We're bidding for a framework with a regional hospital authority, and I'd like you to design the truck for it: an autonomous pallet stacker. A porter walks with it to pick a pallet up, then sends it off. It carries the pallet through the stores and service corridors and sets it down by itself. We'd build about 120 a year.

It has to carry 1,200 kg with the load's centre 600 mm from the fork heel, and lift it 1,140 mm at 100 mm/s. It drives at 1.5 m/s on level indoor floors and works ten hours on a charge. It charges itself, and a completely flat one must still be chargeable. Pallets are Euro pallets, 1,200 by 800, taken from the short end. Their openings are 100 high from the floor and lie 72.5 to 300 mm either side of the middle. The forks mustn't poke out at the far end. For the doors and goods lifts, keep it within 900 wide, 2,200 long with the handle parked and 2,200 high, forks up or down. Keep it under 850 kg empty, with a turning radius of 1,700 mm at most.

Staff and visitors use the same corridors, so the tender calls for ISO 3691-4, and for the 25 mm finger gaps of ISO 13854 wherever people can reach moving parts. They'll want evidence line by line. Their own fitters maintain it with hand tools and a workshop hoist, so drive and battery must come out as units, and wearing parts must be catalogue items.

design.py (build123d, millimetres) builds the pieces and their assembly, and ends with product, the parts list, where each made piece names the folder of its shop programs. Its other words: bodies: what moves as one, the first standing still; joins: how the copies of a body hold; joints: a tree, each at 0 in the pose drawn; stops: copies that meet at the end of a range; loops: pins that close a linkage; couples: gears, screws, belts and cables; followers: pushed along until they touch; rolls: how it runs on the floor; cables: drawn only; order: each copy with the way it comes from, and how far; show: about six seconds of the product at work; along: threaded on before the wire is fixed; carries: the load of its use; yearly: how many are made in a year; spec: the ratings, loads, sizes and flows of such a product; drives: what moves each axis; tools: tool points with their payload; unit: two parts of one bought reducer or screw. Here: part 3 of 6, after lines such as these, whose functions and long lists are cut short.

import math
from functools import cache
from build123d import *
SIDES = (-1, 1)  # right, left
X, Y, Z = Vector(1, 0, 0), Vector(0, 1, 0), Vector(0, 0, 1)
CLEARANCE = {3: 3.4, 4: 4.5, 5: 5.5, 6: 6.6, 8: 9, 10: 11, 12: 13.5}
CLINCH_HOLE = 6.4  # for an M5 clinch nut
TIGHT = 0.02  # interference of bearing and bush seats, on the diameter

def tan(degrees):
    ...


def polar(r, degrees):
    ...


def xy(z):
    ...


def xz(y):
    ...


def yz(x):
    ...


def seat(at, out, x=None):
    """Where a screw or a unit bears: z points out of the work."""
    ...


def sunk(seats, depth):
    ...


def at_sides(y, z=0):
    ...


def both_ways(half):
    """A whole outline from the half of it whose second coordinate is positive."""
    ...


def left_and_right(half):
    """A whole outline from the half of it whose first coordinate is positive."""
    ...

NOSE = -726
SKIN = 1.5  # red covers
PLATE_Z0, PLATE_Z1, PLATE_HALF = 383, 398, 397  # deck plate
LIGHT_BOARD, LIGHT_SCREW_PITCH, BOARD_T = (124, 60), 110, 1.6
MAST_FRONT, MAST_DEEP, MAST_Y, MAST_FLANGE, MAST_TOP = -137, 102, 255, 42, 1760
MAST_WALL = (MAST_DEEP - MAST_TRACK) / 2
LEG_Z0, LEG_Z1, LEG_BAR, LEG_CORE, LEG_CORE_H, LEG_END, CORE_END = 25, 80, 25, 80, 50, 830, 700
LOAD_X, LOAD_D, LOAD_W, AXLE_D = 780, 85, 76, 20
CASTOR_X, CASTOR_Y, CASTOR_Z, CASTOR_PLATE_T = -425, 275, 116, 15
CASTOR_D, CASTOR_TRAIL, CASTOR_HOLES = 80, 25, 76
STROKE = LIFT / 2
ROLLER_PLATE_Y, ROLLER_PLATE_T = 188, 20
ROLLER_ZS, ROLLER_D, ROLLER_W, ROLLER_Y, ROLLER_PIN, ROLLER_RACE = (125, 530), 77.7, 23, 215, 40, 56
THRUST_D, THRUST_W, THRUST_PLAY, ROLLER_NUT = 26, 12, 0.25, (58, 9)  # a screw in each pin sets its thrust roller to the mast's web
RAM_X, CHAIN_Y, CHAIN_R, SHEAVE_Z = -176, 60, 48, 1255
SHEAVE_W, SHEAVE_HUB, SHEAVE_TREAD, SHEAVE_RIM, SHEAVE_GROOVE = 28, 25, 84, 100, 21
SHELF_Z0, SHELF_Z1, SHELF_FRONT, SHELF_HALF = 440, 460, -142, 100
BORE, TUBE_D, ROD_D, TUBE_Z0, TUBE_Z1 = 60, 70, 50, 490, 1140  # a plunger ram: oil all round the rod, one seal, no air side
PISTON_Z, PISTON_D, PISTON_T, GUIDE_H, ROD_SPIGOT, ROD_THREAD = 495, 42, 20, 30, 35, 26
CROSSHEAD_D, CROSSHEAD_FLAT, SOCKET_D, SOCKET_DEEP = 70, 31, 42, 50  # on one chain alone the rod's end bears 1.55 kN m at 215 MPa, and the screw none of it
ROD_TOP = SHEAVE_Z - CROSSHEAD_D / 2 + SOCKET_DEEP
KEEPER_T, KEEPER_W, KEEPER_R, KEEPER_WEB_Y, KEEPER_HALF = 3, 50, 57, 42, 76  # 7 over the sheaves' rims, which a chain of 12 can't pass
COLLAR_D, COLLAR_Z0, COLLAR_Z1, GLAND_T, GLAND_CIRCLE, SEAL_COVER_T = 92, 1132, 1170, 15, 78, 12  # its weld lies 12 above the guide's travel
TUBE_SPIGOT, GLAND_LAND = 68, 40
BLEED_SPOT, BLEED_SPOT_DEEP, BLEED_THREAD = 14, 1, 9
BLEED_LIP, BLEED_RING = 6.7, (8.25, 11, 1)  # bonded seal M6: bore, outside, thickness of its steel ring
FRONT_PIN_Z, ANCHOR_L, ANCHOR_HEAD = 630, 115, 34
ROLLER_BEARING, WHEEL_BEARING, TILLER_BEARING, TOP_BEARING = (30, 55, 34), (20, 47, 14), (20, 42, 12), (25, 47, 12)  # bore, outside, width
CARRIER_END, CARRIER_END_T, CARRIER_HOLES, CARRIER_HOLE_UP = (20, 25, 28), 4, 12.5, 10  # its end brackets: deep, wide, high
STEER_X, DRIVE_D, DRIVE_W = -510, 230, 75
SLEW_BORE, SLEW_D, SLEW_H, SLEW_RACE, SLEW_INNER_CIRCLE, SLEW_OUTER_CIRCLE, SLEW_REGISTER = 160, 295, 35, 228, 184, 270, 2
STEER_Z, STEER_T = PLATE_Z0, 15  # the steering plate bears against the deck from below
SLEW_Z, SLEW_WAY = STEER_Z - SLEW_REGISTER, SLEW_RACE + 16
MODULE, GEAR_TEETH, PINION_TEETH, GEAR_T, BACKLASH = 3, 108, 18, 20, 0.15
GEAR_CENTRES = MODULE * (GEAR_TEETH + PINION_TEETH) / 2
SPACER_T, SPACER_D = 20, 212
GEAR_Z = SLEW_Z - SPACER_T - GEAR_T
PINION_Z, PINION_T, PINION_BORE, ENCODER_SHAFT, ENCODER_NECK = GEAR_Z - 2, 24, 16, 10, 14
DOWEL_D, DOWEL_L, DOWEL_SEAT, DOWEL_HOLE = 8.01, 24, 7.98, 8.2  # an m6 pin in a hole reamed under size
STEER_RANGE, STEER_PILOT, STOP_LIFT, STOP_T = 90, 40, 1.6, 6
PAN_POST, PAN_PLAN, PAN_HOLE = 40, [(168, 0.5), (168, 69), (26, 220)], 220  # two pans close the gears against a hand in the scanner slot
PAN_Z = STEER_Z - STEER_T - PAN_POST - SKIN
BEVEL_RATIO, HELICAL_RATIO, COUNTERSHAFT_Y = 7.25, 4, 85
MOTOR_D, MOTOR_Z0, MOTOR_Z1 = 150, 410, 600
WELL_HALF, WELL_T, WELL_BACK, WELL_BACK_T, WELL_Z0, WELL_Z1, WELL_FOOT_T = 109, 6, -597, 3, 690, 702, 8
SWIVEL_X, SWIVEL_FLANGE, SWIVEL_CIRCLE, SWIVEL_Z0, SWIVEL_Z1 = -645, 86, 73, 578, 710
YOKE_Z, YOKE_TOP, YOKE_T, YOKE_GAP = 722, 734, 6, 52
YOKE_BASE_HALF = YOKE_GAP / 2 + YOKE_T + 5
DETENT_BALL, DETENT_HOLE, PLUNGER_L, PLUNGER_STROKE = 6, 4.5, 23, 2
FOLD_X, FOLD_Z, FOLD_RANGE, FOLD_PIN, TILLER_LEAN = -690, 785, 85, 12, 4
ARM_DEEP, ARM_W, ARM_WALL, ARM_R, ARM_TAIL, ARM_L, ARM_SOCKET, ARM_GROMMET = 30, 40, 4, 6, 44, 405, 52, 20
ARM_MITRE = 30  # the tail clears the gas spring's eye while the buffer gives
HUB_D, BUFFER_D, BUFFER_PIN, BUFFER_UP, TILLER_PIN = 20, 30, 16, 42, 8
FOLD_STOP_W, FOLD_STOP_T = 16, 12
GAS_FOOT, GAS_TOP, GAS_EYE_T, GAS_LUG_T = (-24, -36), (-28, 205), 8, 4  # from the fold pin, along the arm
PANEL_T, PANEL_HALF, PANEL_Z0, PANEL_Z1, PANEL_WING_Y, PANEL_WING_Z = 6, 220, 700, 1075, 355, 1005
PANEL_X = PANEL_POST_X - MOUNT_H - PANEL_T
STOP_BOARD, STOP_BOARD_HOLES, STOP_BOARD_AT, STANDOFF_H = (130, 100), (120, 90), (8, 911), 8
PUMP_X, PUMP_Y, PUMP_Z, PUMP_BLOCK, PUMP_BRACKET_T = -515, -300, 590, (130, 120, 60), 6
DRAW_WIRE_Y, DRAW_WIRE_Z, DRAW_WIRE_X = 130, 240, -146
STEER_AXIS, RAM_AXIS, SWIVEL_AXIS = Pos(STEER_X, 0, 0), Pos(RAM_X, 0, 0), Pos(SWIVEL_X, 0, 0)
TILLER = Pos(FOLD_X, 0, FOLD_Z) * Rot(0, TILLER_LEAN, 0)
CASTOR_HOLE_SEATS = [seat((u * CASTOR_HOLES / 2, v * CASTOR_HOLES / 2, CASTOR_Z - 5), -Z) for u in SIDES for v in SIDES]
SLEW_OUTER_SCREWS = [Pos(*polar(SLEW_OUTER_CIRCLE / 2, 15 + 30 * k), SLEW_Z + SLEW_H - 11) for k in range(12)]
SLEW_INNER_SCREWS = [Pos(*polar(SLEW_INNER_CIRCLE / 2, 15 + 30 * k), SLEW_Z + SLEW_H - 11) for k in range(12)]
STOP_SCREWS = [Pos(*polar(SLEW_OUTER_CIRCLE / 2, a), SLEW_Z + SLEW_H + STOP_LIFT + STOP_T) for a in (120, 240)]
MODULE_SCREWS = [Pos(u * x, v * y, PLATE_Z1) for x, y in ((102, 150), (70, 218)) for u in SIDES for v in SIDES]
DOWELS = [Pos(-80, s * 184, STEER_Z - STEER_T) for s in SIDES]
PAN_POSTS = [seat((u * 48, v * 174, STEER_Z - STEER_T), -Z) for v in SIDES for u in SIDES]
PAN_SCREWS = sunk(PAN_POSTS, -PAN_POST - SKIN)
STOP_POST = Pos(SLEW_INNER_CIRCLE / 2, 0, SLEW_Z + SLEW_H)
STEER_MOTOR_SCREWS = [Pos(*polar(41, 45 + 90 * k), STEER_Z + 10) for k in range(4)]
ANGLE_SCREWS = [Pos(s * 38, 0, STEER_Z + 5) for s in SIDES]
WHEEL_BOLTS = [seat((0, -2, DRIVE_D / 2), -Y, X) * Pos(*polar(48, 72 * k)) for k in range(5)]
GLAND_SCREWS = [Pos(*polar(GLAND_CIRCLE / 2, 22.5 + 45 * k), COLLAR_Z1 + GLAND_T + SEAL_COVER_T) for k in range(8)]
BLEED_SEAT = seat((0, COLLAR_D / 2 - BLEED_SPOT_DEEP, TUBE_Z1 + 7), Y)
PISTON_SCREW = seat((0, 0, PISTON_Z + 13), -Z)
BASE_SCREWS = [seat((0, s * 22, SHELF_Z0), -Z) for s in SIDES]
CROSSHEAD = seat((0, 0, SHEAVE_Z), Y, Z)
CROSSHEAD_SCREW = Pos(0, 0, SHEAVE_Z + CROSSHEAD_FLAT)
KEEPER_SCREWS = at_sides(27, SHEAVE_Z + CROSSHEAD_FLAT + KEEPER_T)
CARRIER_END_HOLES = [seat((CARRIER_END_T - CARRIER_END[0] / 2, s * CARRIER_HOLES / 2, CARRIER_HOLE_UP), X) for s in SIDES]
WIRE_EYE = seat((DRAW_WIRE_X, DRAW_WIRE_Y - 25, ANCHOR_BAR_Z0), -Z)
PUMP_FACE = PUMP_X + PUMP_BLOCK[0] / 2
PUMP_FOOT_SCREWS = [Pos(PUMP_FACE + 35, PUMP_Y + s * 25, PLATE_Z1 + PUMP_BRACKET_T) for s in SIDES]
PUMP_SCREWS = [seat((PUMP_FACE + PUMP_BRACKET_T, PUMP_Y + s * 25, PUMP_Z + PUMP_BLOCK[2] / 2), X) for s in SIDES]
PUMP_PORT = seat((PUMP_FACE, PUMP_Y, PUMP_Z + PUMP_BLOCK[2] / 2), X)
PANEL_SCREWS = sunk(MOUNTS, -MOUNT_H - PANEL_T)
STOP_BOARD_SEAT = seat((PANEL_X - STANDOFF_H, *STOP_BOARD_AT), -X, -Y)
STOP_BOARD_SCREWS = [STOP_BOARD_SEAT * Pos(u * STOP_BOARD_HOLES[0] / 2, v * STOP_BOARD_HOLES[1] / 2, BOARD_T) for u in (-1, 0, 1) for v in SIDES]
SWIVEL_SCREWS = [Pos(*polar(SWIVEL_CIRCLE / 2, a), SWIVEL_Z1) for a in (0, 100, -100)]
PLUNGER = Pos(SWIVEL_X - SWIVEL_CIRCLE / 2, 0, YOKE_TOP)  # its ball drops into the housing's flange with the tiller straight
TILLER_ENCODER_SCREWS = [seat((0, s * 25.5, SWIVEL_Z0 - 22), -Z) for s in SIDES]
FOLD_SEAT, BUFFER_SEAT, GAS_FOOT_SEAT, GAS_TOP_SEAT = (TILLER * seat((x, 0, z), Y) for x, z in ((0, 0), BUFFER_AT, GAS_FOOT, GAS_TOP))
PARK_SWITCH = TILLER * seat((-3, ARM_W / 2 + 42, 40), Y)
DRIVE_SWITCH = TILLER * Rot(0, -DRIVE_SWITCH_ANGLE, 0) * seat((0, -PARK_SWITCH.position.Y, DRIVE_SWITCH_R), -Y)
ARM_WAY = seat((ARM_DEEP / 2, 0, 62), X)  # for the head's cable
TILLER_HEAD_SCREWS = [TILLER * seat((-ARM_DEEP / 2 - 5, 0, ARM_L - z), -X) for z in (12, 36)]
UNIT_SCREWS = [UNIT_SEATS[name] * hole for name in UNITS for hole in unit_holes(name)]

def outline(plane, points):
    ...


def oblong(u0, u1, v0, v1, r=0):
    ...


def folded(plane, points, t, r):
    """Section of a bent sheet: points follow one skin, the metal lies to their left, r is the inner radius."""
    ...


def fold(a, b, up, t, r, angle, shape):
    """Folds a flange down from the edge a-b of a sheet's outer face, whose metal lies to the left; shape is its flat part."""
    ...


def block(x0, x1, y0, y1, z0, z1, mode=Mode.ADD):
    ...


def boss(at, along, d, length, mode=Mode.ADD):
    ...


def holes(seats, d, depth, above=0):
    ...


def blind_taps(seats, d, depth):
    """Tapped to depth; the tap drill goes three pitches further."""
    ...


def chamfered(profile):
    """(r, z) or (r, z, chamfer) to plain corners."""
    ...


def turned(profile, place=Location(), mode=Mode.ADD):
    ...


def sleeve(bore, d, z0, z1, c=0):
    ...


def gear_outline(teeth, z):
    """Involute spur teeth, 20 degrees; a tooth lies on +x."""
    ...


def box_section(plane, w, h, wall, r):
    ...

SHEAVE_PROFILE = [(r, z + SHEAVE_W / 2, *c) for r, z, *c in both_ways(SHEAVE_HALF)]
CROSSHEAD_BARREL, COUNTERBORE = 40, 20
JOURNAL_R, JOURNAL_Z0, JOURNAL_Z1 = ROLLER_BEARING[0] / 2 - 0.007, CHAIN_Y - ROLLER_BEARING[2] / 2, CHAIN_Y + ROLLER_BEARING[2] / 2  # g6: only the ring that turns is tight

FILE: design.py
CROSSHEAD_PROFILE = both_ways([(CROSSHEAD_D / 2, CROSSHEAD_BARREL, 1.5), (18.5, CROSSHEAD_BARREL), (18.5, JOURNAL_Z0), (JOURNAL_R, JOURNAL_Z0), (JOURNAL_R, JOURNAL_Z1),
                               (14.3, JOURNAL_Z1), (14.3, JOURNAL_Z1 + 1.6), (JOURNAL_R, JOURNAL_Z1 + 1.6), (JOURNAL_R, JOURNAL_Z1 + 5, 0.8), (0, JOURNAL_Z1 + 5)])
PORT_D, PORT_PITCH, PORT_DEEP, OIL_WAY = 16, 1.5, 15, 8.5  # M16 x 1.5
OIL_POOL, POOL_DEEP = 32, 2  # lets the oil under the piston when this sits on the base
BASE_D = BORE + 2  # the fillet weld lies on the tube's end, inside its diameter, and passes the stay
BASE_PROFILE = [(PORT_D / 2, SHELF_Z0), (13, SHELF_Z0, 1), (13, SHELF_Z1), (BASE_D / 2, SHELF_Z1, 1), (BASE_D / 2, TUBE_Z0), (BORE / 2 - 0.1, TUBE_Z0), (BORE / 2 - 0.1, PISTON_Z, 1),
                (OIL_POOL / 2, PISTON_Z), (OIL_POOL / 2, PISTON_Z - POOL_DEEP), (OIL_WAY / 2, PISTON_Z - POOL_DEEP),
                *((d / 2, SHELF_Z0 + PORT_DEEP + 3 * PORT_PITCH) for d in (OIL_WAY, PORT_D - PORT_PITCH)), *((d / 2, SHELF_Z0 + PORT_DEEP) for d in (PORT_D - PORT_PITCH, PORT_D))]
LEAD_IN, LEAD_ANGLE = 5, 20  # for the seals' lips
LEAD_RISE = LEAD_IN * tan(LEAD_ANGLE)
TUBE_PROFILE = [(BORE / 2, TUBE_Z0), (TUBE_D / 2, TUBE_Z0), *((d / 2, COLLAR_Z0 - 0.5) for d in (TUBE_D, TUBE_SPIGOT - 0.1)), ((TUBE_SPIGOT - 0.1) / 2, TUBE_Z1, 0.5), (BORE / 2, TUBE_Z1)]
GUIDE_Z0, GUIDE_Z1 = PISTON_Z + PISTON_T, PISTON_Z + PISTON_T + GUIDE_H
GLAND_Z0, GLAND_Z1 = GUIDE_Z1 + STROKE, COLLAR_Z1 + GLAND_T
SLIDING, GUIDE_PLAY, SEAL_WIDE, SEAL_GROOVE, COVER_PILOT, WIPER_H = 0.04, 0.15, 5, 8, 2, 7  # play a side; the u-cup's groove is open, and shut by the seal cover
O_RING, O_RING_Z, O_GROOVE_W, O_GROOVE_DEEP = (55, 3), COLLAR_Z1 - 9, 4, 2.4  # squeezed by 20%
SEAL_R, GLAND_R, O_GROOVE_Z0, O_GROOVE_Z1 = ROD_D / 2 + SEAL_WIDE, BORE / 2 - SLIDING, O_RING_Z - O_GROOVE_W / 2, O_RING_Z + O_GROOVE_W / 2
SEAL_Z0, RELIEF_R = GLAND_Z1 - COVER_PILOT - SEAL_GROOVE, ROD_D / 2 + 0.3  # the gland's nose is only the stroke's stop, and stands clear of rod and tube
GLAND_PROFILE = [(RELIEF_R, GLAND_Z0, 1), (BORE / 2 - 0.4, GLAND_Z0, 1), (BORE / 2 - 0.4, O_GROOVE_Z0 - 5), (GLAND_R, O_GROOVE_Z0 - 4),
                 (GLAND_R, O_GROOVE_Z0), (BORE / 2 - O_GROOVE_DEEP, O_GROOVE_Z0), (BORE / 2 - O_GROOVE_DEEP, O_GROOVE_Z1), (GLAND_R, O_GROOVE_Z1), (GLAND_R, COLLAR_Z1),
                 (COLLAR_D / 2, COLLAR_Z1, 0.5), (COLLAR_D / 2, GLAND_Z1, 0.5), (SEAL_R + COVER_PILOT * tan(LEAD_ANGLE), GLAND_Z1), (SEAL_R, GLAND_Z1 - COVER_PILOT),
                 (SEAL_R, SEAL_Z0), (ROD_D / 2 + SLIDING, SEAL_Z0), (ROD_D / 2 + SLIDING, SEAL_Z0 - GLAND_LAND), (RELIEF_R, SEAL_Z0 - GLAND_LAND - 1)]
SEAL_COVER_TOP, SEAL_COVER_R = GLAND_Z1 + SEAL_COVER_T, ROD_D / 2 + 0.2
SEAL_COVER_PROFILE = [(SEAL_COVER_R, GLAND_Z1 - COVER_PILOT), (SEAL_R - SLIDING, GLAND_Z1 - COVER_PILOT), (SEAL_R - SLIDING, GLAND_Z1), (COLLAR_D / 2, GLAND_Z1, 0.5), (COLLAR_D / 2, SEAL_COVER_TOP, 0.5),
                      (SEAL_R, SEAL_COVER_TOP, 0.6), (SEAL_R, SEAL_COVER_TOP - WIPER_H), (SEAL_COVER_R, SEAL_COVER_TOP - WIPER_H)]
PISTON_PROFILE = [(COUNTERBORE / 2, PISTON_Z), (PISTON_D / 2, PISTON_Z, 1), (PISTON_D / 2, GUIDE_Z0, 0.5), (CLEARANCE[12] / 2, GUIDE_Z0),
                  *((d / 2, PISTON_SCREW.position.Z) for d in (CLEARANCE[12], COUNTERBORE))]
GUIDE_PROFILE = sleeve(ROD_SPIGOT, BORE - 2 * GUIDE_PLAY, GUIDE_Z0, GUIDE_Z1, 0.6)
BYPASS_D, BYPASSES = 5, [Pos(*polar(24, 120 * k), GUIDE_Z1) for k in range(3)]  # the oil passes the guide
ROD_Z0, ROD_NECK, SPIGOT_R, ROD_END_R = GUIDE_Z0 + 1, ROD_TOP - SOCKET_DEEP - 3, ROD_SPIGOT / 2 - 0.025, SOCKET_D / 2 - 0.025
ROD_PROFILE = [(0, ROD_Z0), (SPIGOT_R, ROD_Z0, 1), (SPIGOT_R, GUIDE_Z1), (ROD_D / 2, GUIDE_Z1, 3.5), (ROD_D / 2, ROD_NECK - LEAD_IN), (ROD_D / 2 - LEAD_RISE, ROD_NECK),
               (ROD_END_R, ROD_NECK, 0.5), (ROD_END_R, ROD_TOP, 1), (0, ROD_TOP)]
AXLE_HALF = LEG_CORE / 2 + LEG_BAR
AXLE_PROFILE = both_ways([(AXLE_D / 2 - 0.015, AXLE_HALF, 1), (0, AXLE_HALF)])
SPACER_HALF = LOAD_W / 2 - WHEEL_BEARING[2]
WHEEL_SPACER_PROFILE = [((AXLE_D + 0.5) / 2, -SPACER_HALF), (13.5, -SPACER_HALF, 0.5), (13.5, SPACER_HALF, 0.5), ((AXLE_D + 0.5) / 2, SPACER_HALF)]
SEAT_R, TOP_SEAT_R, SEAT_W, HOUSING_BORE = (TILLER_BEARING[1] - TIGHT) / 2, (TOP_BEARING[1] - TIGHT) / 2, TILLER_BEARING[2], 38
HOUSING_PROFILE = [(SEAT_R, SWIVEL_Z0, 0.6), (30, SWIVEL_Z0, 1), (30, WELL_Z1), (SWIVEL_FLANGE / 2, WELL_Z1), (SWIVEL_FLANGE / 2, SWIVEL_Z1, 1), (TOP_SEAT_R, SWIVEL_Z1, 0.6),
                   (TOP_SEAT_R, SWIVEL_Z1 - SEAT_W), (HOUSING_BORE / 2, SWIVEL_Z1 - SEAT_W), (HOUSING_BORE / 2, SWIVEL_Z0 + SEAT_W), (SEAT_R, SWIVEL_Z0 + SEAT_W)]
SPINDLE_R, SPINDLE_TOP_R, SPINDLE_BORE, SPINDLE_Z0 = TILLER_BEARING[0] / 2 - 0.01, TOP_BEARING[0] / 2 - 0.01, 11, SWIVEL_Z0 - 32  # g6: it slides into both bearings by hand
SPINDLE_WAIST, SPINDLE_SHOULDER, SPINDLE_COLLAR, SPINDLE_SPIGOT = 24, 31, 38, 30  # 800 N on the lowered grips: 313 MPa at the upper journal, 3.9 kN on each bearing
SPINDLE_PROFILE = [(SPINDLE_BORE / 2, SPINDLE_Z0, 0.8), (SPINDLE_R, SPINDLE_Z0, 0.8), (SPINDLE_R, SWIVEL_Z0 - 1.3), (9.5, SWIVEL_Z0 - 1.3), (9.5, SWIVEL_Z0), (SPINDLE_R, SWIVEL_Z0),
                   (SPINDLE_R, SWIVEL_Z0 + SEAT_W + 4), (SPINDLE_WAIST / 2, SWIVEL_Z0 + SEAT_W + 12), (SPINDLE_WAIST / 2, SWIVEL_Z1 - SEAT_W - 4), (SPINDLE_TOP_R, SWIVEL_Z1 - SEAT_W - 2),
                   (SPINDLE_TOP_R, SWIVEL_Z1), (SPINDLE_SHOULDER / 2, SWIVEL_Z1), (SPINDLE_SHOULDER / 2, SWIVEL_Z1 + 2), (SPINDLE_COLLAR / 2, SWIVEL_Z1 + 6), (SPINDLE_COLLAR / 2, YOKE_Z),
                   (SPINDLE_SPIGOT / 2, YOKE_Z), (SPINDLE_SPIGOT / 2, YOKE_TOP, 0.8), (SPINDLE_BORE / 2, YOKE_TOP, 0.8)]
HUB_HALF, HUB_BORE = YOKE_GAP / 2 - 1.2, FOLD_PIN + 2 - TIGHT
HUB_PROFILE = sleeve(HUB_BORE, HUB_D, -HUB_HALF, HUB_HALF, 0.5)
YOKE_HALF = YOKE_GAP / 2 + YOKE_T
GAS_SPACER_PROFILE = sleeve(TILLER_PIN + 0.2, 12, GAS_EYE_T / 2 + 0.3, YOKE_GAP / 2 - 0.2, 0.3)


def pin_profile(d, half, groove, clip_t):
    """A headed pin with the groove of a retaining clip."""
    r = d / 2 - 0.02
    return [(0, half + 3), (r + 2.5, half + 3, 0.6), (r + 2.5, half), (r, half), (r, -half - 0.2), (groove / 2, -half - 0.2), (groove / 2, -half - 0.3 - clip_t), (r, -half - 0.3 - clip_t), (r, -half - 4.5, 0.6), (0, -half - 4.5)]


GAS_LUG_HALF = GAS_EYE_T / 2 + 0.5 + GAS_LUG_T
FOLD_PIN_PROFILE = pin_profile(FOLD_PIN, YOKE_HALF, 11.5, 1)
BUFFER_PIN_PROFILE = pin_profile(BUFFER_PIN, YOKE_HALF, 15.2, 1)
YOKE_PIN_PROFILE = pin_profile(TILLER_PIN, YOKE_HALF, 7.6, 0.8)
GAS_PIN_PROFILE = pin_profile(TILLER_PIN, GAS_LUG_HALF, 7.6, 0.8)


def revolved(profile):
    with BuildPart() as part:
        revolve(outline(Plane.XZ, chamfered(profile)), Axis.Z)
    return part.part


def make_sheave():
    return revolved(SHEAVE_PROFILE)


def make_crosshead():
    """Its axis is z; the rod comes in from -x."""
    with BuildPart() as part:
        turned(CROSSHEAD_PROFILE)
        split(bisect_by=yz(CROSSHEAD_FLAT), keep=Keep.BOTTOM)
        boss((ROD_TOP - SHEAVE_Z, 0, 0), -X, SOCKET_D, SOCKET_DEEP, Mode.SUBTRACT)
        boss((0, 0, 0), X, CLEARANCE[12], CROSSHEAD_FLAT, Mode.SUBTRACT)
        blind_taps([CROSSHEAD.inverse() * s for s in sunk(KEEPER_SCREWS, KEEPER_T)], 6, 11)
    return part.part


def make_chain_keeper():
    """Its wings keep a slack chain on its sheave."""
    z0, z1 = SHEAVE_Z + CROSSHEAD_FLAT, SHEAVE_Z + KEEPER_R
    section = [(-KEEPER_HALF, z1), (-KEEPER_WEB_Y, z1), (-KEEPER_WEB_Y, z0), (KEEPER_WEB_Y, z0), (KEEPER_WEB_Y, z1), (KEEPER_HALF, z1)]
    with BuildPart() as part:
        extrude(folded(yz(-KEEPER_W / 2), section, KEEPER_T, KEEPER_T), KEEPER_W)
        holes([CROSSHEAD_SCREW], COUNTERBORE, 0, above=KEEPER_T)
        holes(KEEPER_SCREWS, CLEARANCE[6], KEEPER_T)
    return part.part


def make_cylinder_base():
    with BuildPart() as part:
        turned(BASE_PROFILE)
        blind_taps(sunk(BASE_SCREWS, SHELF_Z1 - SHELF_Z0), 8, 14)
    return part.part


def make_cylinder_tube():
    return revolved(TUBE_PROFILE)


def collar_profile(in_bore=0, on_face=0):
    """Bore and face keep stock until the collar is welded on; then they are cut true to the tube's honed bore."""
    top, r = COLLAR_Z1 + on_face, BORE / 2 - in_bore
    return [(TUBE_SPIGOT / 2, COLLAR_Z0, 0.5), (COLLAR_D / 2, COLLAR_Z0, 2), (COLLAR_D / 2, top, 0.5 + on_face), (BORE / 2 + LEAD_RISE + on_face * tan(LEAD_ANGLE), top),
            (r, COLLAR_Z1 - LEAD_IN - in_bore / tan(LEAD_ANGLE)), (r, TUBE_Z1), (TUBE_SPIGOT / 2, TUBE_Z1)]


def make_cylinder_collar():
    with BuildPart() as part:
        turned(collar_profile())
        blind_taps(sunk(GLAND_SCREWS, GLAND_T + SEAL_COVER_T), 6, 15)
        holes([BLEED_SEAT], BLEED_SPOT, 0, above=BLEED_SPOT_DEEP)
        holes([BLEED_SEAT], 6, COLLAR_D / 4)
    return part.part


def make_gland():
    with BuildPart() as part:
        turned(GLAND_PROFILE)
        holes(GLAND_SCREWS, CLEARANCE[6], GLAND_T + SEAL_COVER_T)
    return part.part


def make_seal_cover():
    with BuildPart() as part:
        turned(SEAL_COVER_PROFILE)
        holes(GLAND_SCREWS, CLEARANCE[6], SEAL_COVER_T)
    return part.part


def make_piston():
    """It seals nothing: it clamps the guide to the rod, and stands on the base."""
    return revolved(PISTON_PROFILE)


def make_piston_guide():
    with BuildPart() as part:
        turned(GUIDE_PROFILE)
        holes(BYPASSES, BYPASS_D, GUIDE_H)
    return part.part


def make_piston_rod():
    with BuildPart() as part:
        turned(ROD_PROFILE)
        blind_taps([seat((0, 0, ROD_Z0), -Z), Pos(0, 0, ROD_TOP)], 12, ROD_THREAD)
    return part.part


def make_load_axle():
    return revolved(AXLE_PROFILE)


def make_wheel_spacer():
    return revolved(WHEEL_SPACER_PROFILE)

# Steering
def make_steering_plate():
    quarter = [(166, 70, 30), (120, 150, 20), (84, 244, 20)]
    top = Pos(0, 0, STEER_Z)
    with BuildPart() as part:
        extrude(outline(xy(STEER_Z), both_ways(left_and_right(quarter))), -STEER_T)
        holes([top], SLEW_WAY, STEER_T)
        holes([top], SLEW_D, SLEW_REGISTER)
        holes(at_sides(GEAR_CENTRES, STEER_Z), STEER_PILOT, STEER_T)
        holes(SLEW_OUTER_SCREWS, 10, 45)
        holes([*(Pos(0, GEAR_CENTRES) * s for s in STEER_MOTOR_SCREWS), *(Pos(0, -GEAR_CENTRES) * s for s in ANGLE_SCREWS)], 5, 30)
        holes(MODULE_SCREWS, 10, 40)
        holes(PAN_POSTS, 6, STEER_T)
        holes(DOWELS, DOWEL_SEAT, 0, above=STEER_T)
    return part.part


def make_gear_pan():
    t = r = SKIN
    relief = 2
    corners = left_and_right(PAN_PLAN)[::-1]
    with BuildPart() as part:
        extrude(outline(xy(PAN_Z), corners), t)
        boss((0, 0, PAN_Z), Z, PAN_HOLE, t, Mode.SUBTRACT)
        for start, end in zip(corners, corners[1:]):
            a, b = Vector(*start, PAN_Z), Vector(*end, PAN_Z)
            way = (b - a).normalized() * relief
            fold(a + way, b - way, -Z, t, r, 90, oblong(0, (b - a).length - 2 * relief, 0, PAN_POST - r - 0.5))
        holes(PAN_SCREWS[2:], CLEARANCE[6], t)
    return part.part


def make_ring_gear():
    with BuildPart() as part:
        extrude(gear_outline(GEAR_TEETH, GEAR_Z), GEAR_T, dir=Z)
        boss((0, 0, GEAR_Z), Z, SLEW_BORE, GEAR_T, Mode.SUBTRACT)
        holes(SLEW_INNER_SCREWS, CLEARANCE[10], 100)
    return part.part


def make_gear_spacer():
    with BuildPart() as part:
        turned(sleeve(SLEW_BORE + 1, SPACER_D, SLEW_Z - SPACER_T, SLEW_Z))
        holes(SLEW_INNER_SCREWS, CLEARANCE[10], 100)
    return part.part


KEY_W, KEY_TOP = 5, PINION_BORE / 2 + 2.3


def make_steering_pinion():
    with BuildPart() as part:
        extrude(gear_outline(PINION_TEETH, PINION_Z), PINION_T, dir=Z)
        boss((0, 0, PINION_Z), Z, PINION_BORE, PINION_T, Mode.SUBTRACT)
        block(0, KEY_TOP, -KEY_W / 2, KEY_W / 2, PINION_Z, PINION_Z + PINION_T, Mode.SUBTRACT)
    return part.part


ENCODER_KEY_W, ENCODER_KEY_TOP = 3, ENCODER_SHAFT / 2 + 1.4  # DIN 6885


def make_encoder_pinion():
    with BuildPart() as part:
        extrude(gear_outline(PINION_TEETH, PINION_Z), PINION_T, dir=Z)
        boss((0, 0, PINION_Z), Z, ENCODER_SHAFT, PINION_T, Mode.SUBTRACT)
        block(0, ENCODER_KEY_TOP, -ENCODER_KEY_W / 2, ENCODER_KEY_W / 2, PINION_Z, PINION_Z + PINION_T, Mode.SUBTRACT)
    return part.part


def make_steering_stop():
    """The post on the inner ring meets its ends 3 degrees past the controller's limits."""
    inner, outer, end = MOTOR_D / 2 + 6, SLEW_D / 2 - 1, STEER_RANGE + 3
    with BuildPart() as part:
        turned(sleeve(2 * inner, 2 * outer, SLEW_Z + SLEW_H + STOP_LIFT, SLEW_Z + SLEW_H + STOP_LIFT + STOP_T))
        for s in SIDES:
            add(Solid.make_box(400, 200, 100, Plane((-200, -8 if s < 0 else -192, SLEW_Z))).rotate(Axis.Z, s * end), mode=Mode.SUBTRACT)
        holes(STOP_SCREWS, CLEARANCE[8], STOP_T)
    return part.part


# Tiller
def make_swivel_housing():
    with BuildPart() as part:
        turned(HOUSING_PROFILE)
        holes(SWIVEL_SCREWS, CLEARANCE[5], SWIVEL_Z1 - WELL_Z1)
        holes([Pos(-SWIVEL_CIRCLE / 2, 0, SWIVEL_Z1)], DETENT_HOLE, SWIVEL_Z1 - WELL_Z1)
        blind_taps(sunk(TILLER_ENCODER_SCREWS, 22), 4, 10)
    return part.part


def make_tiller_spindle():
    return revolved(SPINDLE_PROFILE)


YOKE_REAR, YOKE_FRONT = SWIVEL_X + 26, NOSE


def make_yoke_base():
    with BuildPart() as part:
        extrude(outline(xy(YOKE_Z), oblong(YOKE_FRONT, YOKE_REAR, -YOKE_BASE_HALF, YOKE_BASE_HALF, 4)), YOKE_TOP - YOKE_Z)
        holes([SWIVEL_AXIS * Pos(0, 0, YOKE_TOP)], SPINDLE_SPIGOT + 0.3, YOKE_TOP - YOKE_Z)
        holes([PLUNGER], 10, YOKE_TOP - YOKE_Z)
    return part.part


def make_yoke_cheek():
    """Both cheeks are tapped for both switches, so that they are alike."""
    z0, top = YOKE_TOP, FOLD_Z + 60
    with BuildPart() as part:
        extrude(outline(xz(YOKE_T / 2), [(YOKE_FRONT, z0), (YOKE_REAR, z0), (YOKE_REAR, z0 + 24, 10), (FOLD_X + 56, top, 14), (FOLD_X - 14, top, 14), (YOKE_FRONT, FOLD_Z + 32, 14)]), YOKE_T)
        holes([FOLD_SEAT], FOLD_PIN, YOKE_T, above=YOKE_T)
        holes([BUFFER_SEAT], BUFFER_PIN, YOKE_T, above=YOKE_T)
        holes([GAS_FOOT_SEAT], TILLER_PIN, YOKE_T, above=YOKE_T)
        holes([PARK_SWITCH, DRIVE_SWITCH], 12, 70)
    return part.part


def make_fold_stop():
    with BuildPart() as part:
        Box(FOLD_STOP_T, YOKE_GAP, FOLD_STOP_W)
    return part.part


def make_tiller_arm():
    """Drawn along z from the fold pin."""
    with BuildPart() as part:
        extrude(box_section(xy(-ARM_TAIL), ARM_DEEP, ARM_W, ARM_WALL, ARM_R), ARM_TAIL + ARM_L)
        split(bisect_by=Plane((ARM_DEEP / 2, 0, -ARM_TAIL), z_dir=(tan(ARM_MITRE), 0, 1)), keep=Keep.TOP)
        boss((0, -ARM_W / 2, 0), Y, HUB_D + 0.2, ARM_W, Mode.SUBTRACT)
        holes([ARM_WAY], ARM_GROMMET, ARM_WALL)
        holes([TILLER.inverse() * s for s in TILLER_HEAD_SCREWS], 4, 5 + ARM_WALL)
    return part.part


def make_tiller_hub():
    return revolved(HUB_PROFILE)


def make_gas_spring_lug():
    x, z = GAS_TOP
    with BuildPart() as part:
        extrude(outline(xz(GAS_LUG_T / 2), [(-ARM_DEEP / 2, z - 18), (-ARM_DEEP / 2, z + 18), (x - 10, z + 9, 6), (x - 10, z - 9, 6)]), GAS_LUG_T)
        boss((x, -GAS_LUG_T / 2, z), Y, TILLER_PIN + 0.2, GAS_LUG_T, Mode.SUBTRACT)
    return part.part


def make_fold_pin():
    return revolved(FOLD_PIN_PROFILE)


def make_buffer_pin():
    return revolved(BUFFER_PIN_PROFILE)


def make_yoke_pin():
    return revolved(YOKE_PIN_PROFILE)


def make_lug_pin():
    return revolved(GAS_PIN_PROFILE)


def make_eye_spacer():
    return revolved(GAS_SPACER_PROFILE)


# Carriers of the electrics and hydraulics
def make_electronics_plate():
    with BuildPart() as part:
        corners = [(-PANEL_HALF, PANEL_Z0), (PANEL_WING_Y, PANEL_Z0), (PANEL_WING_Y, PANEL_WING_Z), (PANEL_HALF, PANEL_WING_Z), (PANEL_HALF, PANEL_Z1), (-PANEL_HALF, PANEL_Z1)]
        extrude(outline(yz(PANEL_X), [(*corner, 10) for corner in corners]), PANEL_T)
        holes(PANEL_SCREWS, CLEARANCE[6], PANEL_T)
        holes(UNIT_SCREWS, 5, 4 + PANEL_T)
        holes(STOP_BOARD_SCREWS, 3, 20)
    return part.part


def make_stop_board():
    w, h = STOP_BOARD
    with BuildPart() as part:
        extrude(outline(xy(0), oblong(-w / 2, w / 2, -h / 2, h / 2)), BOARD_T)
        holes([STOP_BOARD_SEAT.inverse() * s for s in STOP_BOARD_SCREWS], 3.2, BOARD_T)
    return part.part


def make_pump_bracket():
    t = PUMP_BRACKET_T
    with BuildPart() as part:
        extrude(folded(xz(PUMP_Y + 45), [(PUMP_FACE, PUMP_Z + PUMP_BLOCK[2]), (PUMP_FACE, PLATE_Z1), (PUMP_FACE + 52, PLATE_Z1)], t, t), 90)
        holes(PUMP_FOOT_SCREWS + PUMP_SCREWS, CLEARANCE[8], t)
        holes([PUMP_PORT * Pos(0, 0, t)], 28, t)
    return part.part


# Standard parts
def hexagon(across_flats, z):
    return outline(xy(z), [polar(across_flats / math.sqrt(3), 60 * k) for k in range(6)])


def shank(d, length):
    return [(0, -length), (d / 2, -length, min(0.6, 0.12 * d)), (d / 2, 0)]


@cache
def cap_screw(d, length):
    head, key = {3: (5.5, 2.5), 4: (7, 3), 5: (8.5, 4), 6: (10, 5), 8: (13, 6), 10: (16, 8), 12: (18, 10)}[d]
    with BuildPart() as part:
        turned([*shank(d, length), (head / 2, 0), (head / 2, d, d / 10), (0, d)])
        extrude(hexagon(key, d), -0.55 * d, mode=Mode.SUBTRACT)
    return part.part


@cache
def button_screw(d, length):
    head, high, key = {5: (9.5, 2.75, 3), 6: (10.5, 3.3, 4)}[d]
    with BuildPart() as part:
        turned([*shank(d, length), (head / 2, 0), (head / 2, 0.15 * high), (0.45 * head, 0.42 * high), (0.34 * head, 0.78 * high), (0.22 * head, high), (0, high)])
        extrude(hexagon(key, high), -0.6 * high, mode=Mode.SUBTRACT)
    return part.part


@cache
def hexagon_bolt(length):
    with BuildPart() as part:
        turned([*shank(12, length), (0, 0)])
        extrude(hexagon(18, 0), 7.5)
    return part.part


@cache
def set_screw(d, length):
    with BuildPart() as part:
        turned([*shank(d, length), (0, 0)])
        extrude(hexagon(d / 2, 0), -0.39 * length, mode=Mode.SUBTRACT)
    return part.part


@cache
def nut(d, across_flats, high):
    with BuildPart() as part:
        extrude(hexagon(across_flats, 0), high)
        boss((0, 0, 0), Z, d, high, Mode.SUBTRACT)
    return part.part


@cache
def ring(bore, d, high, c=0):
    return revolved(sleeve(bore, d, 0, high, c))


@cache
def bearing_ring(size, outer):
    bore, d, width = size
    land = bore + 0.32 * (d - bore)
    return ring(land + 0.5, d, width, 0.3) if outer else ring(bore, land, width)


SHAFT_CIRCLIPS = {8: (0.8, 3.2, 1.5, 1.2, 2.4, 7.6, 1.8), 12: (1, 3.3, 1.8, 1.7, 3.4, 11.5, 3.3), 16: (1, 3.7, 2.2, 1.7, 3.4, 15.2, 3.5), 20: (1.2, 4, 2.6, 2, 4, 19, 3.6), 30: (1.5, 5, 3.5, 2, 4.4, 28.6, 4.6)}  # DIN 471


@cache
def shaft_circlip(d):
    t, lug, back, hole, wide, groove, gap = SHAFT_CIRCLIPS[d]
    inner, across = groove / 2, (gap + wide) / 2
    down = math.sqrt((inner + lug - hole) ** 2 - across**2)
    with BuildPart() as part:
        with BuildSketch() as flat:
            with Locations((0, 0.2 * back)):
                Circle(inner + 0.8 * back)
            with Locations((-across, -0.6 * inner), (across, -0.6 * inner)):
                Rectangle(wide, inner + lug, align=(Align.CENTER, Align.MAX))
            Circle(inner + lug, mode=Mode.INTERSECT)
            Circle(inner, mode=Mode.SUBTRACT)
            Rectangle(gap, inner + 2 * lug, align=(Align.CENTER, Align.MAX), mode=Mode.SUBTRACT)
            fillet(flat.vertices(), 0.15 * back)
            with Locations((-across, -down), (across, -down)):
                Circle(hole / 2, mode=Mode.SUBTRACT)  # for the pliers
        extrude(amount=t)
    return part.part


SNAP_GROOVE, SNAP_T = 53, 1.5


@cache
def make_snap_ring():
    with BuildPart() as part:
        turned(sleeve(SNAP_GROOVE, SNAP_GROOVE + 5.6, 0, SNAP_T))
        block(0, SNAP_GROOVE, -2, 2, 0, SNAP_T, Mode.SUBTRACT)
    return part.part


@cache
def make_sheave_bearing_outer_ring():
    bore, d, width = ROLLER_BEARING
    near, far = SHEAVE_HUB / 2 - 0.5, SHEAVE_HUB / 2 + SNAP_T + 0.1
    half = [(d / 2, near), (SNAP_GROOVE / 2, near), (SNAP_GROOVE / 2, far), (d / 2, far), (d / 2, width / 2 - 0.5, 0.3), (bore / 2 + 4.25, width / 2 - 0.5)]
    return revolved([(r, z + width / 2, *c) for r, z, *c in both_ways(half)])


def make_o_ring():
    with BuildPart() as part:
        Torus(sum(O_RING) / 2, O_RING[1] / 2)
    return part.part


def make_wiper():
    r = ROD_D / 2
    return revolved([(r + 2.2, 0), (SEAL_R + 0.045, 0, 0.4), (SEAL_R + 0.045, WIPER_H), (r + 2.6, WIPER_H), (r + 0.6, WIPER_H + 3), (r, WIPER_H + 3), (r, WIPER_H + 2), (r + 1.5, WIPER_H - 2)])


@cache
def u_cup(bore):
    """Heel on z = 0, lips toward +z."""
    wide, high = SEAL_WIDE, 7
    section = [(0.5, 0.55, 0.5), (0.3, 1), (0.12, 1), (0, 0.82), (0.05, 0.4), (0.02, 0.06), (0.07, 0), (0.93, 0), (0.98, 0.06), (0.95, 0.4), (1, 0.82), (0.88, 1), (0.7, 1)]
    with BuildPart() as part:
        revolve(outline(Plane.XZ, [(bore / 2 + u * wide, v * high, *r) for u, v, *r in section]), Axis.Z)
    return part.part


@cache
def make_clinch_nut():
    return revolved([(2.5, -0.9), (CLINCH_HOLE / 2, -0.9), (CLINCH_HOLE / 2, 0), (4.35, 0), (4.35, 2), (2.5, 2)])


def make_plunger():
    with BuildPart() as part:
        turned([(0, 0), (5, 0, 0.6), (5, -PLUNGER_L, 0.6), (DETENT_BALL / 2 + 0.03, -PLUNGER_L), (DETENT_BALL / 2 + 0.03, DETENT_BALL - PLUNGER_L), (0, DETENT_BALL - PLUNGER_L)])
        extrude(hexagon(5, 0), -4, mode=Mode.SUBTRACT)
    return part.part


def make_plunger_ball():
    with BuildPart() as part:
        with Locations((0, 0, SWIVEL_Z1 - YOKE_TOP + math.sqrt(DETENT_BALL**2 - DETENT_HOLE**2) / 2)):
            Sphere(DETENT_BALL / 2)
    return part.part


@cache
def make_tapping_screw():
    return revolved([*shank(2.9, 9.5), (2.8, 0), (2.8, 2.2, 0.8), (0, 2.2)])


@cache
def standoff(d, across_flats, high, stud):
    with BuildPart() as part:
        extrude(hexagon(across_flats, 0), high)
        boss((0, 0, 0), -Z, d, stud)
        holes([Pos(0, 0, high)], d, 2 * d)
    return part.part


def parallel_key(shaft, w, sunk_by, length):
    middle = PINION_Z + PINION_T / 2
    with BuildPart() as part:
        extrude(outline(yz(shaft / 2 - sunk_by), oblong(-w / 2, w / 2, middle - length / 2, middle + length / 2, w / 2)), w)
    return part.part


def make_pinion_key():
    return parallel_key(PINION_BORE, KEY_W, 3, 20)


def make_encoder_key():
    return parallel_key(ENCODER_SHAFT, ENCODER_KEY_W, 1.8, 16)


@cache
def make_dowel():
    r = DOWEL_D / 2
    return revolved([(0, 0), (r, 0, 0.5), (r, DOWEL_L - 1.6), (r - 1.6 * tan(15), DOWEL_L), (0, DOWEL_L)])


@cache
def make_fold_bush():
    return revolved([(FOLD_PIN / 2, -11), (FOLD_PIN / 2 + 1, -11, 0.4), (FOLD_PIN / 2 + 1, 0), (10, 0), (10, 1), (FOLD_PIN / 2, 1)])


# Bought wheels
@cache
def make_load_wheel_tyre():
    return revolved(sleeve(68, LOAD_D, -LOAD_W / 2, LOAD_W / 2)[:1] + [(LOAD_D / 2, -LOAD_W / 2, 2), (LOAD_D / 2, LOAD_W / 2, 2), (34, LOAD_W / 2)])


@cache
def make_load_wheel_hub():
    r = (WHEEL_BEARING[1] - TIGHT) / 2
    return revolved(both_ways([(34, LOAD_W / 2), (r, LOAD_W / 2, 0.6), (r, SPACER_HALF), (r - 3, SPACER_HALF)]))


@cache
def make_castor_top():
    with BuildPart() as part:
        extrude(outline(xy(CASTOR_Z), oblong(-50, 50, -50, 50, 8)), -5)
        boss((0, 0, CASTOR_Z - 5), -Z, 70, 12)  # spring pack and race
        boss((0, 0, CASTOR_Z - 5), -Z, 20, 24)
        holes(CASTOR_HOLE_SEATS, CLEARANCE[8], 5)
    return part.part


@cache
def make_castor_fork():
    top, axle = CASTOR_Z - 17.1, Vector(-CASTOR_TRAIL, 0, CASTOR_D / 2)
    with BuildPart() as part:
        boss((0, 0, top), -Z, 70, 12)
        for s in SIDES:
            extrude(outline(xz(s * 21.5), [(22, top - 6), (-24, top - 6), (axle.X - 16, axle.Z - 14, 12), (axle.X + 12, axle.Z - 14, 12)]), 6, dir=s * Y)
        boss(axle - Y * 30, Y, 15, 60)
        holes([Pos(0, 0, top)], 20.1, 12)
    return part.part


@cache
def make_castor_wheel():
    return revolved(both_ways([(CASTOR_D / 2, 20, 3), (28, 20), (26, 16), (14, 16), (14, 21.2), (7.55, 21.2)]))


# Bought drive unit, drawn about the steering axis
WHEEL_CENTRE, HELICAL_Z = Vector(0, 0, DRIVE_D / 2), 288
DRIVE_WHEEL = seat(WHEEL_CENTRE, Y)
MOTOR_TERMINALS = [Pos(*polar(66, a), MOTOR_Z1 + 22) for a in (155, 180, 205)]
ENCODER_TOP = MOTOR_Z1 + 70


def make_drive_gearbox():
    with BuildPart() as part:
        boss((0, 0, GEAR_Z), -Z, SPACER_D, 20)
        boss((0, 0, GEAR_Z), Z, SLEW_BORE - 0.06, MOTOR_Z0 - GEAR_Z)
        extrude(outline(xy(262), left_and_right([(76, -50, 50), (76, COUNTERSHAFT_Y + 76, 76)])), GEAR_Z - 282)
        extrude(outline(xz(122), left_and_right([(68, 47, 68), (68, 262)])), 74)
        boss(WHEEL_CENTRE + Y * 26, Y, 100, 22)
        boss((0, 0, HELICAL_Z - 2), Z, 44, 28, Mode.SUBTRACT)  # helical stage
        boss((0, COUNTERSHAFT_Y, HELICAL_Z - 2), Z, 141, 28, Mode.SUBTRACT)
        boss(WHEEL_CENTRE + Y * 60, Y, 121, 39, Mode.SUBTRACT)  # bevel stage
        boss((0, 0, HELICAL_Z), Z, 22.1, MOTOR_Z0 - HELICAL_Z, Mode.SUBTRACT)
        boss((0, COUNTERSHAFT_Y, 160), Z, 24.1, 166, Mode.SUBTRACT)
        boss(WHEEL_CENTRE + Y * 26, Y, 45.1, 87, Mode.SUBTRACT)
        holes(sunk(SLEW_INNER_SCREWS, SLEW_INNER_SCREWS[0].position.Z - GEAR_Z), 10, 20)
    return part.part


def make_drive_hub():
    with BuildPart() as part:
        turned([(0, -2), (30, -2, 1), (30, 10), (65, 10), (65, 24), (22.5, 24), (22.5, 62), (58, 62), (58, 72), (54, 76.5), (22.5, 76.5), (22.5, 112), (0, 112)], DRIVE_WHEEL)
        holes(sunk(WHEEL_BOLTS, 12), 12, 14)
    return part.part


def make_countershaft():
    return revolved([(0, 146), (7, 146), (8, 176), (12, 176), (12, HELICAL_Z), (68, HELICAL_Z), (68, HELICAL_Z + 24), (12, HELICAL_Z + 24), (12, 325), (0, 325)])


def make_traction_rotor():
    return revolved([(0, HELICAL_Z), (16.5, HELICAL_Z), (16.5, HELICAL_Z + 24), (11, HELICAL_Z + 24), (11, 445), (44, 445), (44, 565), (11, 565), (11, ENCODER_TOP - 8), (0, ENCODER_TOP - 8)])


def make_traction_motor():
    with BuildPart() as part:
        turned([(11.05, MOTOR_Z0), (MOTOR_D / 2, MOTOR_Z0), (MOTOR_D / 2, MOTOR_Z1, 2), (11.05, MOTOR_Z1), (11.05, 575), (44.4, 575), (44.4, 435), (11.05, 435)])
        with Locations((0, 0, 510)), PolarLocations(MOTOR_D / 2, 24):
            Box(10, 8, 130, mode=Mode.SUBTRACT)  # between the cooling ribs
        for terminal in MOTOR_TERMINALS:
            boss(terminal.position, -Z, 8, 24)
            boss(terminal.position - Z * 12, -Z, 14, 12)
    return part.part


def make_traction_brake():
    return revolved([(11.5, MOTOR_Z1), (56, MOTOR_Z1), (56, MOTOR_Z1 + 8), (52, MOTOR_Z1 + 8), (52, MOTOR_Z1 + 15), (56, MOTOR_Z1 + 15), (56, MOTOR_Z1 + 45, 2), (11.5, MOTOR_Z1 + 45)])


def make_traction_encoder():
    return revolved([(11.2, MOTOR_Z1 + 45), (28, MOTOR_Z1 + 45), (28, ENCODER_TOP, 2), (7, ENCODER_TOP), (7, ENCODER_TOP + 6), (0, ENCODER_TOP + 6), (0, ENCODER_TOP - 6), (11.2, ENCODER_TOP - 6)])


def make_drive_wheel_rim():
    with BuildPart() as part:
        turned([(30.05, -2), (85, -2), (85, -DRIVE_W / 2), (95, -DRIVE_W / 2), (95, DRIVE_W / 2), (85, DRIVE_W / 2), (85, 10), (30.05, 10)], DRIVE_WHEEL)
        holes(WHEEL_BOLTS, CLEARANCE[12], 12)
    return part.part


def make_drive_wheel_tyre():
    return revolved(both_ways([(DRIVE_D / 2, DRIVE_W / 2, 4), (95, DRIVE_W / 2)]))


def slewing_race(way):
    r, z = SLEW_RACE / 2 + way * 0.25, SLEW_Z + SLEW_H / 2
    return [(r, SLEW_Z), (r, z - 9), (r + 9, z), (r, z + 9), (r, SLEW_Z + SLEW_H)]


def make_slewing_outer_ring():
    with BuildPart() as part:
        turned([*slewing_race(0.2), (SLEW_D / 2 - 0.03, SLEW_Z + SLEW_H, 1), (SLEW_D / 2 - 0.03, SLEW_Z, 0.6)])
        holes(SLEW_OUTER_SCREWS, CLEARANCE[10], SLEW_H)
        holes(SLEW_OUTER_SCREWS, 17.5, 0, above=11)
        holes(sunk(STOP_SCREWS, STOP_LIFT + STOP_T), 8, 16)
    return part.part


def make_slewing_inner_ring():
    with BuildPart() as part:
        turned([*slewing_race(-0.2), (SLEW_BORE / 2, SLEW_Z + SLEW_H, 1), (SLEW_BORE / 2, SLEW_Z, 1)])
        holes(SLEW_INNER_SCREWS, CLEARANCE[10], SLEW_H)
        holes(SLEW_INNER_SCREWS, 17.5, 0, above=11)
        holes([STOP_POST], 10, 19)
    return part.part


STEER_MOTOR_TOP, ANGLE_TOP = STEER_Z + 220, STEER_Z + 66


def make_steering_motor():
    with BuildPart() as part:
        extrude(outline(xy(STEER_Z), oblong(-35, 35, -35, 35, 5)), 10)
        turned([(0, STEER_Z + 50), (11.05, STEER_Z + 50), (11.05, STEER_Z - 8), (STEER_PILOT / 2 - 0.02, STEER_Z - 8, 1), (STEER_PILOT / 2 - 0.02, STEER_Z + 10), (30, STEER_Z + 10), (30, STEER_Z + 85), (27, STEER_Z + 85),
                (27, STEER_Z + 92), (31, STEER_Z + 92), (31, STEER_MOTOR_TOP - 8, 3), (9, STEER_MOTOR_TOP - 8), (9, STEER_MOTOR_TOP), (0, STEER_MOTOR_TOP)])
        boss((0, 0, STEER_Z - 8), Z, 22.1, 58, Mode.SUBTRACT)
        holes(STEER_MOTOR_SCREWS, CLEARANCE[5], 10)
    return part.part


def make_steering_shaft():
    with BuildPart() as part:
        turned([(2.5, PINION_Z + 0.5), (PINION_BORE / 2 - 0.01, PINION_Z + 0.5, 0.5), (PINION_BORE / 2 - 0.01, PINION_Z + PINION_T), (11, PINION_Z + PINION_T), (11, STEER_Z + 49.9), (0, STEER_Z + 49.9), (0, PINION_Z + 13), (2.5, PINION_Z + 13)])
        add(make_pinion_key(), mode=Mode.SUBTRACT)
    return part.part


def make_angle_encoder():
    with BuildPart() as part:
        extrude(outline(xy(STEER_Z), oblong(-46, 46, -29, 29, 12)), 5)
        turned([(0, STEER_Z - 8), (STEER_PILOT / 2 - 0.02, STEER_Z - 8, 1), (STEER_PILOT / 2 - 0.02, STEER_Z + 5), (29, STEER_Z + 5), (29, ANGLE_TOP - 8, 2), (7, ANGLE_TOP - 8), (7, ANGLE_TOP), (0, ANGLE_TOP)])
        boss((0, 0, STEER_Z - 8), Z, ENCODER_NECK + 0.06, 40, Mode.SUBTRACT)
        holes(ANGLE_SCREWS, CLEARANCE[5], 5)
    return part.part


def make_angle_encoder_shaft():
    r, shoulder = ENCODER_SHAFT / 2 - 0.01, PINION_Z + PINION_T
    with BuildPart() as part:
        turned([(2, PINION_Z), (r, PINION_Z, 0.5), (r, shoulder), (ENCODER_NECK / 2, shoulder), (ENCODER_NECK / 2, STEER_Z + 31.9), (0, STEER_Z + 31.9), (0, PINION_Z + 10), (2, PINION_Z + 10)])
        add(make_encoder_key(), mode=Mode.SUBTRACT)
    return part.part


# Bought parts of the lift
PUMP_TERMINALS = [Vector(PUMP_X + s * 22, PUMP_Y, PUMP_Z + 262) for s in SIDES]
VALVE_END = Vector(PUMP_X - PUMP_BLOCK[0] / 2 - 60, PUMP_Y + 20, PUMP_Z + 30)


def make_pump_block():
    w, deep, high = PUMP_BLOCK
    with BuildPart() as part:
        block(PUMP_X - w / 2, PUMP_FACE, PUMP_Y - deep / 2, PUMP_Y + deep / 2, PUMP_Z, PUMP_Z + high)
        boss(VALVE_END, X, 38, 60)  # lowering valve
        boss((PUMP_X - 30, PUMP_Y - deep / 2, VALVE_END.Z), -Y, 22, 30)  # relief valve, clear of the filler
        holes(sunk(PUMP_SCREWS, PUMP_BRACKET_T), 8, 18)
        holes([PUMP_PORT], PORT_D, PORT_DEEP)
        holes([PUMP_PORT], OIL_WAY, 40)
    return part.part


def make_pump_motor():
    with BuildPart() as part:
        turned([(0, PUMP_BLOCK[2]), (57, PUMP_BLOCK[2]), (57, 205), (54, 205), (54, 240, 6), (0, 240)], Pos(PUMP_X, PUMP_Y, PUMP_Z))
        for terminal in PUMP_TERMINALS:
            boss(terminal, -Z, 10, 24)
    return part.part


def make_oil_tank():
    with BuildPart() as part:
        extrude(outline(xy(PUMP_Z), oblong(PUMP_X - 110, PUMP_FACE - 3, PUMP_Y - 58, PUMP_Y + 58, 18)), -170)
        boss((PUMP_X - 90, PUMP_Y - 32, PUMP_Z), Z, 30, 16)  # filler
    return part.part


ADAPTOR_L, ADAPTOR_THREAD, CONE_L, FITTING_L = 30, 12, 11, 44  # the long hexagons stand clear of the screws beside them


def port_adaptor(bore):
    with BuildPart() as part:
        turned([(0, -ADAPTOR_THREAD), (PORT_D / 2, -ADAPTOR_THREAD, 0.8), (PORT_D / 2, ADAPTOR_L + CONE_L, 0.8), (0, ADAPTOR_L + CONE_L)])
        extrude(hexagon(22, 0), ADAPTOR_L)
        holes([Pos(0, 0, -ADAPTOR_THREAD)], bore, 0, above=ADAPTOR_THREAD + ADAPTOR_L + CONE_L)
    return part.part


def make_hose_adaptor():
    return port_adaptor(8)


def make_burst_valve():
    """Its plate shuts on its seat at 20 l/min, which is 0.34 m/s at the forks; its inside isn't drawn"""
    return port_adaptor(6)


def make_bleed_valve():
    """A solid screw that shuts on its bonded seal; a turn back lets the air out along its thread."""
    with BuildPart() as part:
        turned([*shank(6, BLEED_THREAD), (0, 0)])
        extrude(hexagon(12, 0), 4)
    return part.part


def make_bleed_seal_lip():
    r, w, t, proud = BLEED_LIP / 2, BLEED_RING[0] / 2 - 0.01, BLEED_RING[2], 0.15
    half = [(r, 0.2 * t), (r + (w - r) / 4, t / 2 + proud), (r + (w - r) / 2, t / 2 + proud), (w, t / 2)]
    return revolved([(u, v + t / 2) for u, v in both_ways(half)])


@cache
def make_carrier_end():
    """The energy chain's first link snaps between its cheeks."""
    deep, wide, high = CARRIER_END
    cheek, bar = 2, (3, 6)
    with BuildPart() as part:
        block(-deep / 2, deep / 2, -wide / 2, wide / 2, 0, high)
        block(CARRIER_END_T - deep / 2, deep / 2, cheek - wide / 2, wide / 2 - cheek, 0, high, Mode.SUBTRACT)
        block(deep / 2 - bar[0], deep / 2, -wide / 2, wide / 2, high - bar[1], high)
        holes(CARRIER_END_HOLES, CLEARANCE[4], CARRIER_END_T)
    return part.part


@cache
def make_roller_stub():
    """The pin, inner race and thrust roller of a combined bearing."""
    end, plate = ROLLER_PLATE_Y - ROLLER_Y - ROLLER_NUT[1] - 3, ROLLER_PLATE_Y + ROLLER_PLATE_T - ROLLER_Y
    pin, race = ROLLER_PIN / 2 - 0.02, ROLLER_RACE / 2
    with BuildPart() as part:
        turned([(0, end), (pin, end, 1), (pin, plate), (race, plate), (race, ROLLER_W, 1), (0, ROLLER_W)])
        boss((-THRUST_W / 2, 0, MAST_Y - MAST_WALL - ROLLER_Y - THRUST_PLAY - THRUST_D / 2), X, THRUST_D, THRUST_W)
        extrude(hexagon(6, end), 6, mode=Mode.SUBTRACT)  # the setting screw
    return part.part


@cache
def make_mast_roller():
    return ring(ROLLER_RACE + 0.1, ROLLER_D, ROLLER_W, 1.5)


@cache
def make_roller_nut():
    d, high = ROLLER_NUT
    with BuildPart() as part:
        turned(sleeve(ROLLER_PIN, d, 0, high, 0.8))
        with PolarLocations(d / 2, 4):
            Box(6, 7, 3 * high, mode=Mode.SUBTRACT)
    return part.part


@cache
def make_hose_fitting():
    with BuildPart() as part:
        turned([(0, 0), (9, 0), (9, FITTING_L, 1), (0, FITTING_L)])
        extrude(hexagon(19, 0), 16)  # swivel nut
        boss((0, 0, 0), Z, 8, FITTING_L, Mode.SUBTRACT)
        boss((0, 0, 0), Z, PORT_D, CONE_L - 1, Mode.SUBTRACT)
    return part.part


@cache
def make_chain_anchor():
    with BuildPart() as part:
        extrude(outline(xz(9.5), oblong(-5.5, 5.5, -ANCHOR_HEAD, 9, 4)), 19)
        boss((0, 0, 4 - ANCHOR_HEAD), -Z, 12, ANCHOR_L + 4 - ANCHOR_HEAD)
        for s in SIDES:
            block(-6, 6, s * 4.2 - 2.1, s * 4.2 + 2.1, -8, 9, Mode.SUBTRACT)  # the chain's leaves
        boss((0, -10, 0), Y, 5, 20)
    return part.part


DRAW_WIRE_OUTLET = Vector(WIRE_EYE.position.X, WIRE_EYE.position.Y, DRAW_WIRE_Z + 50)
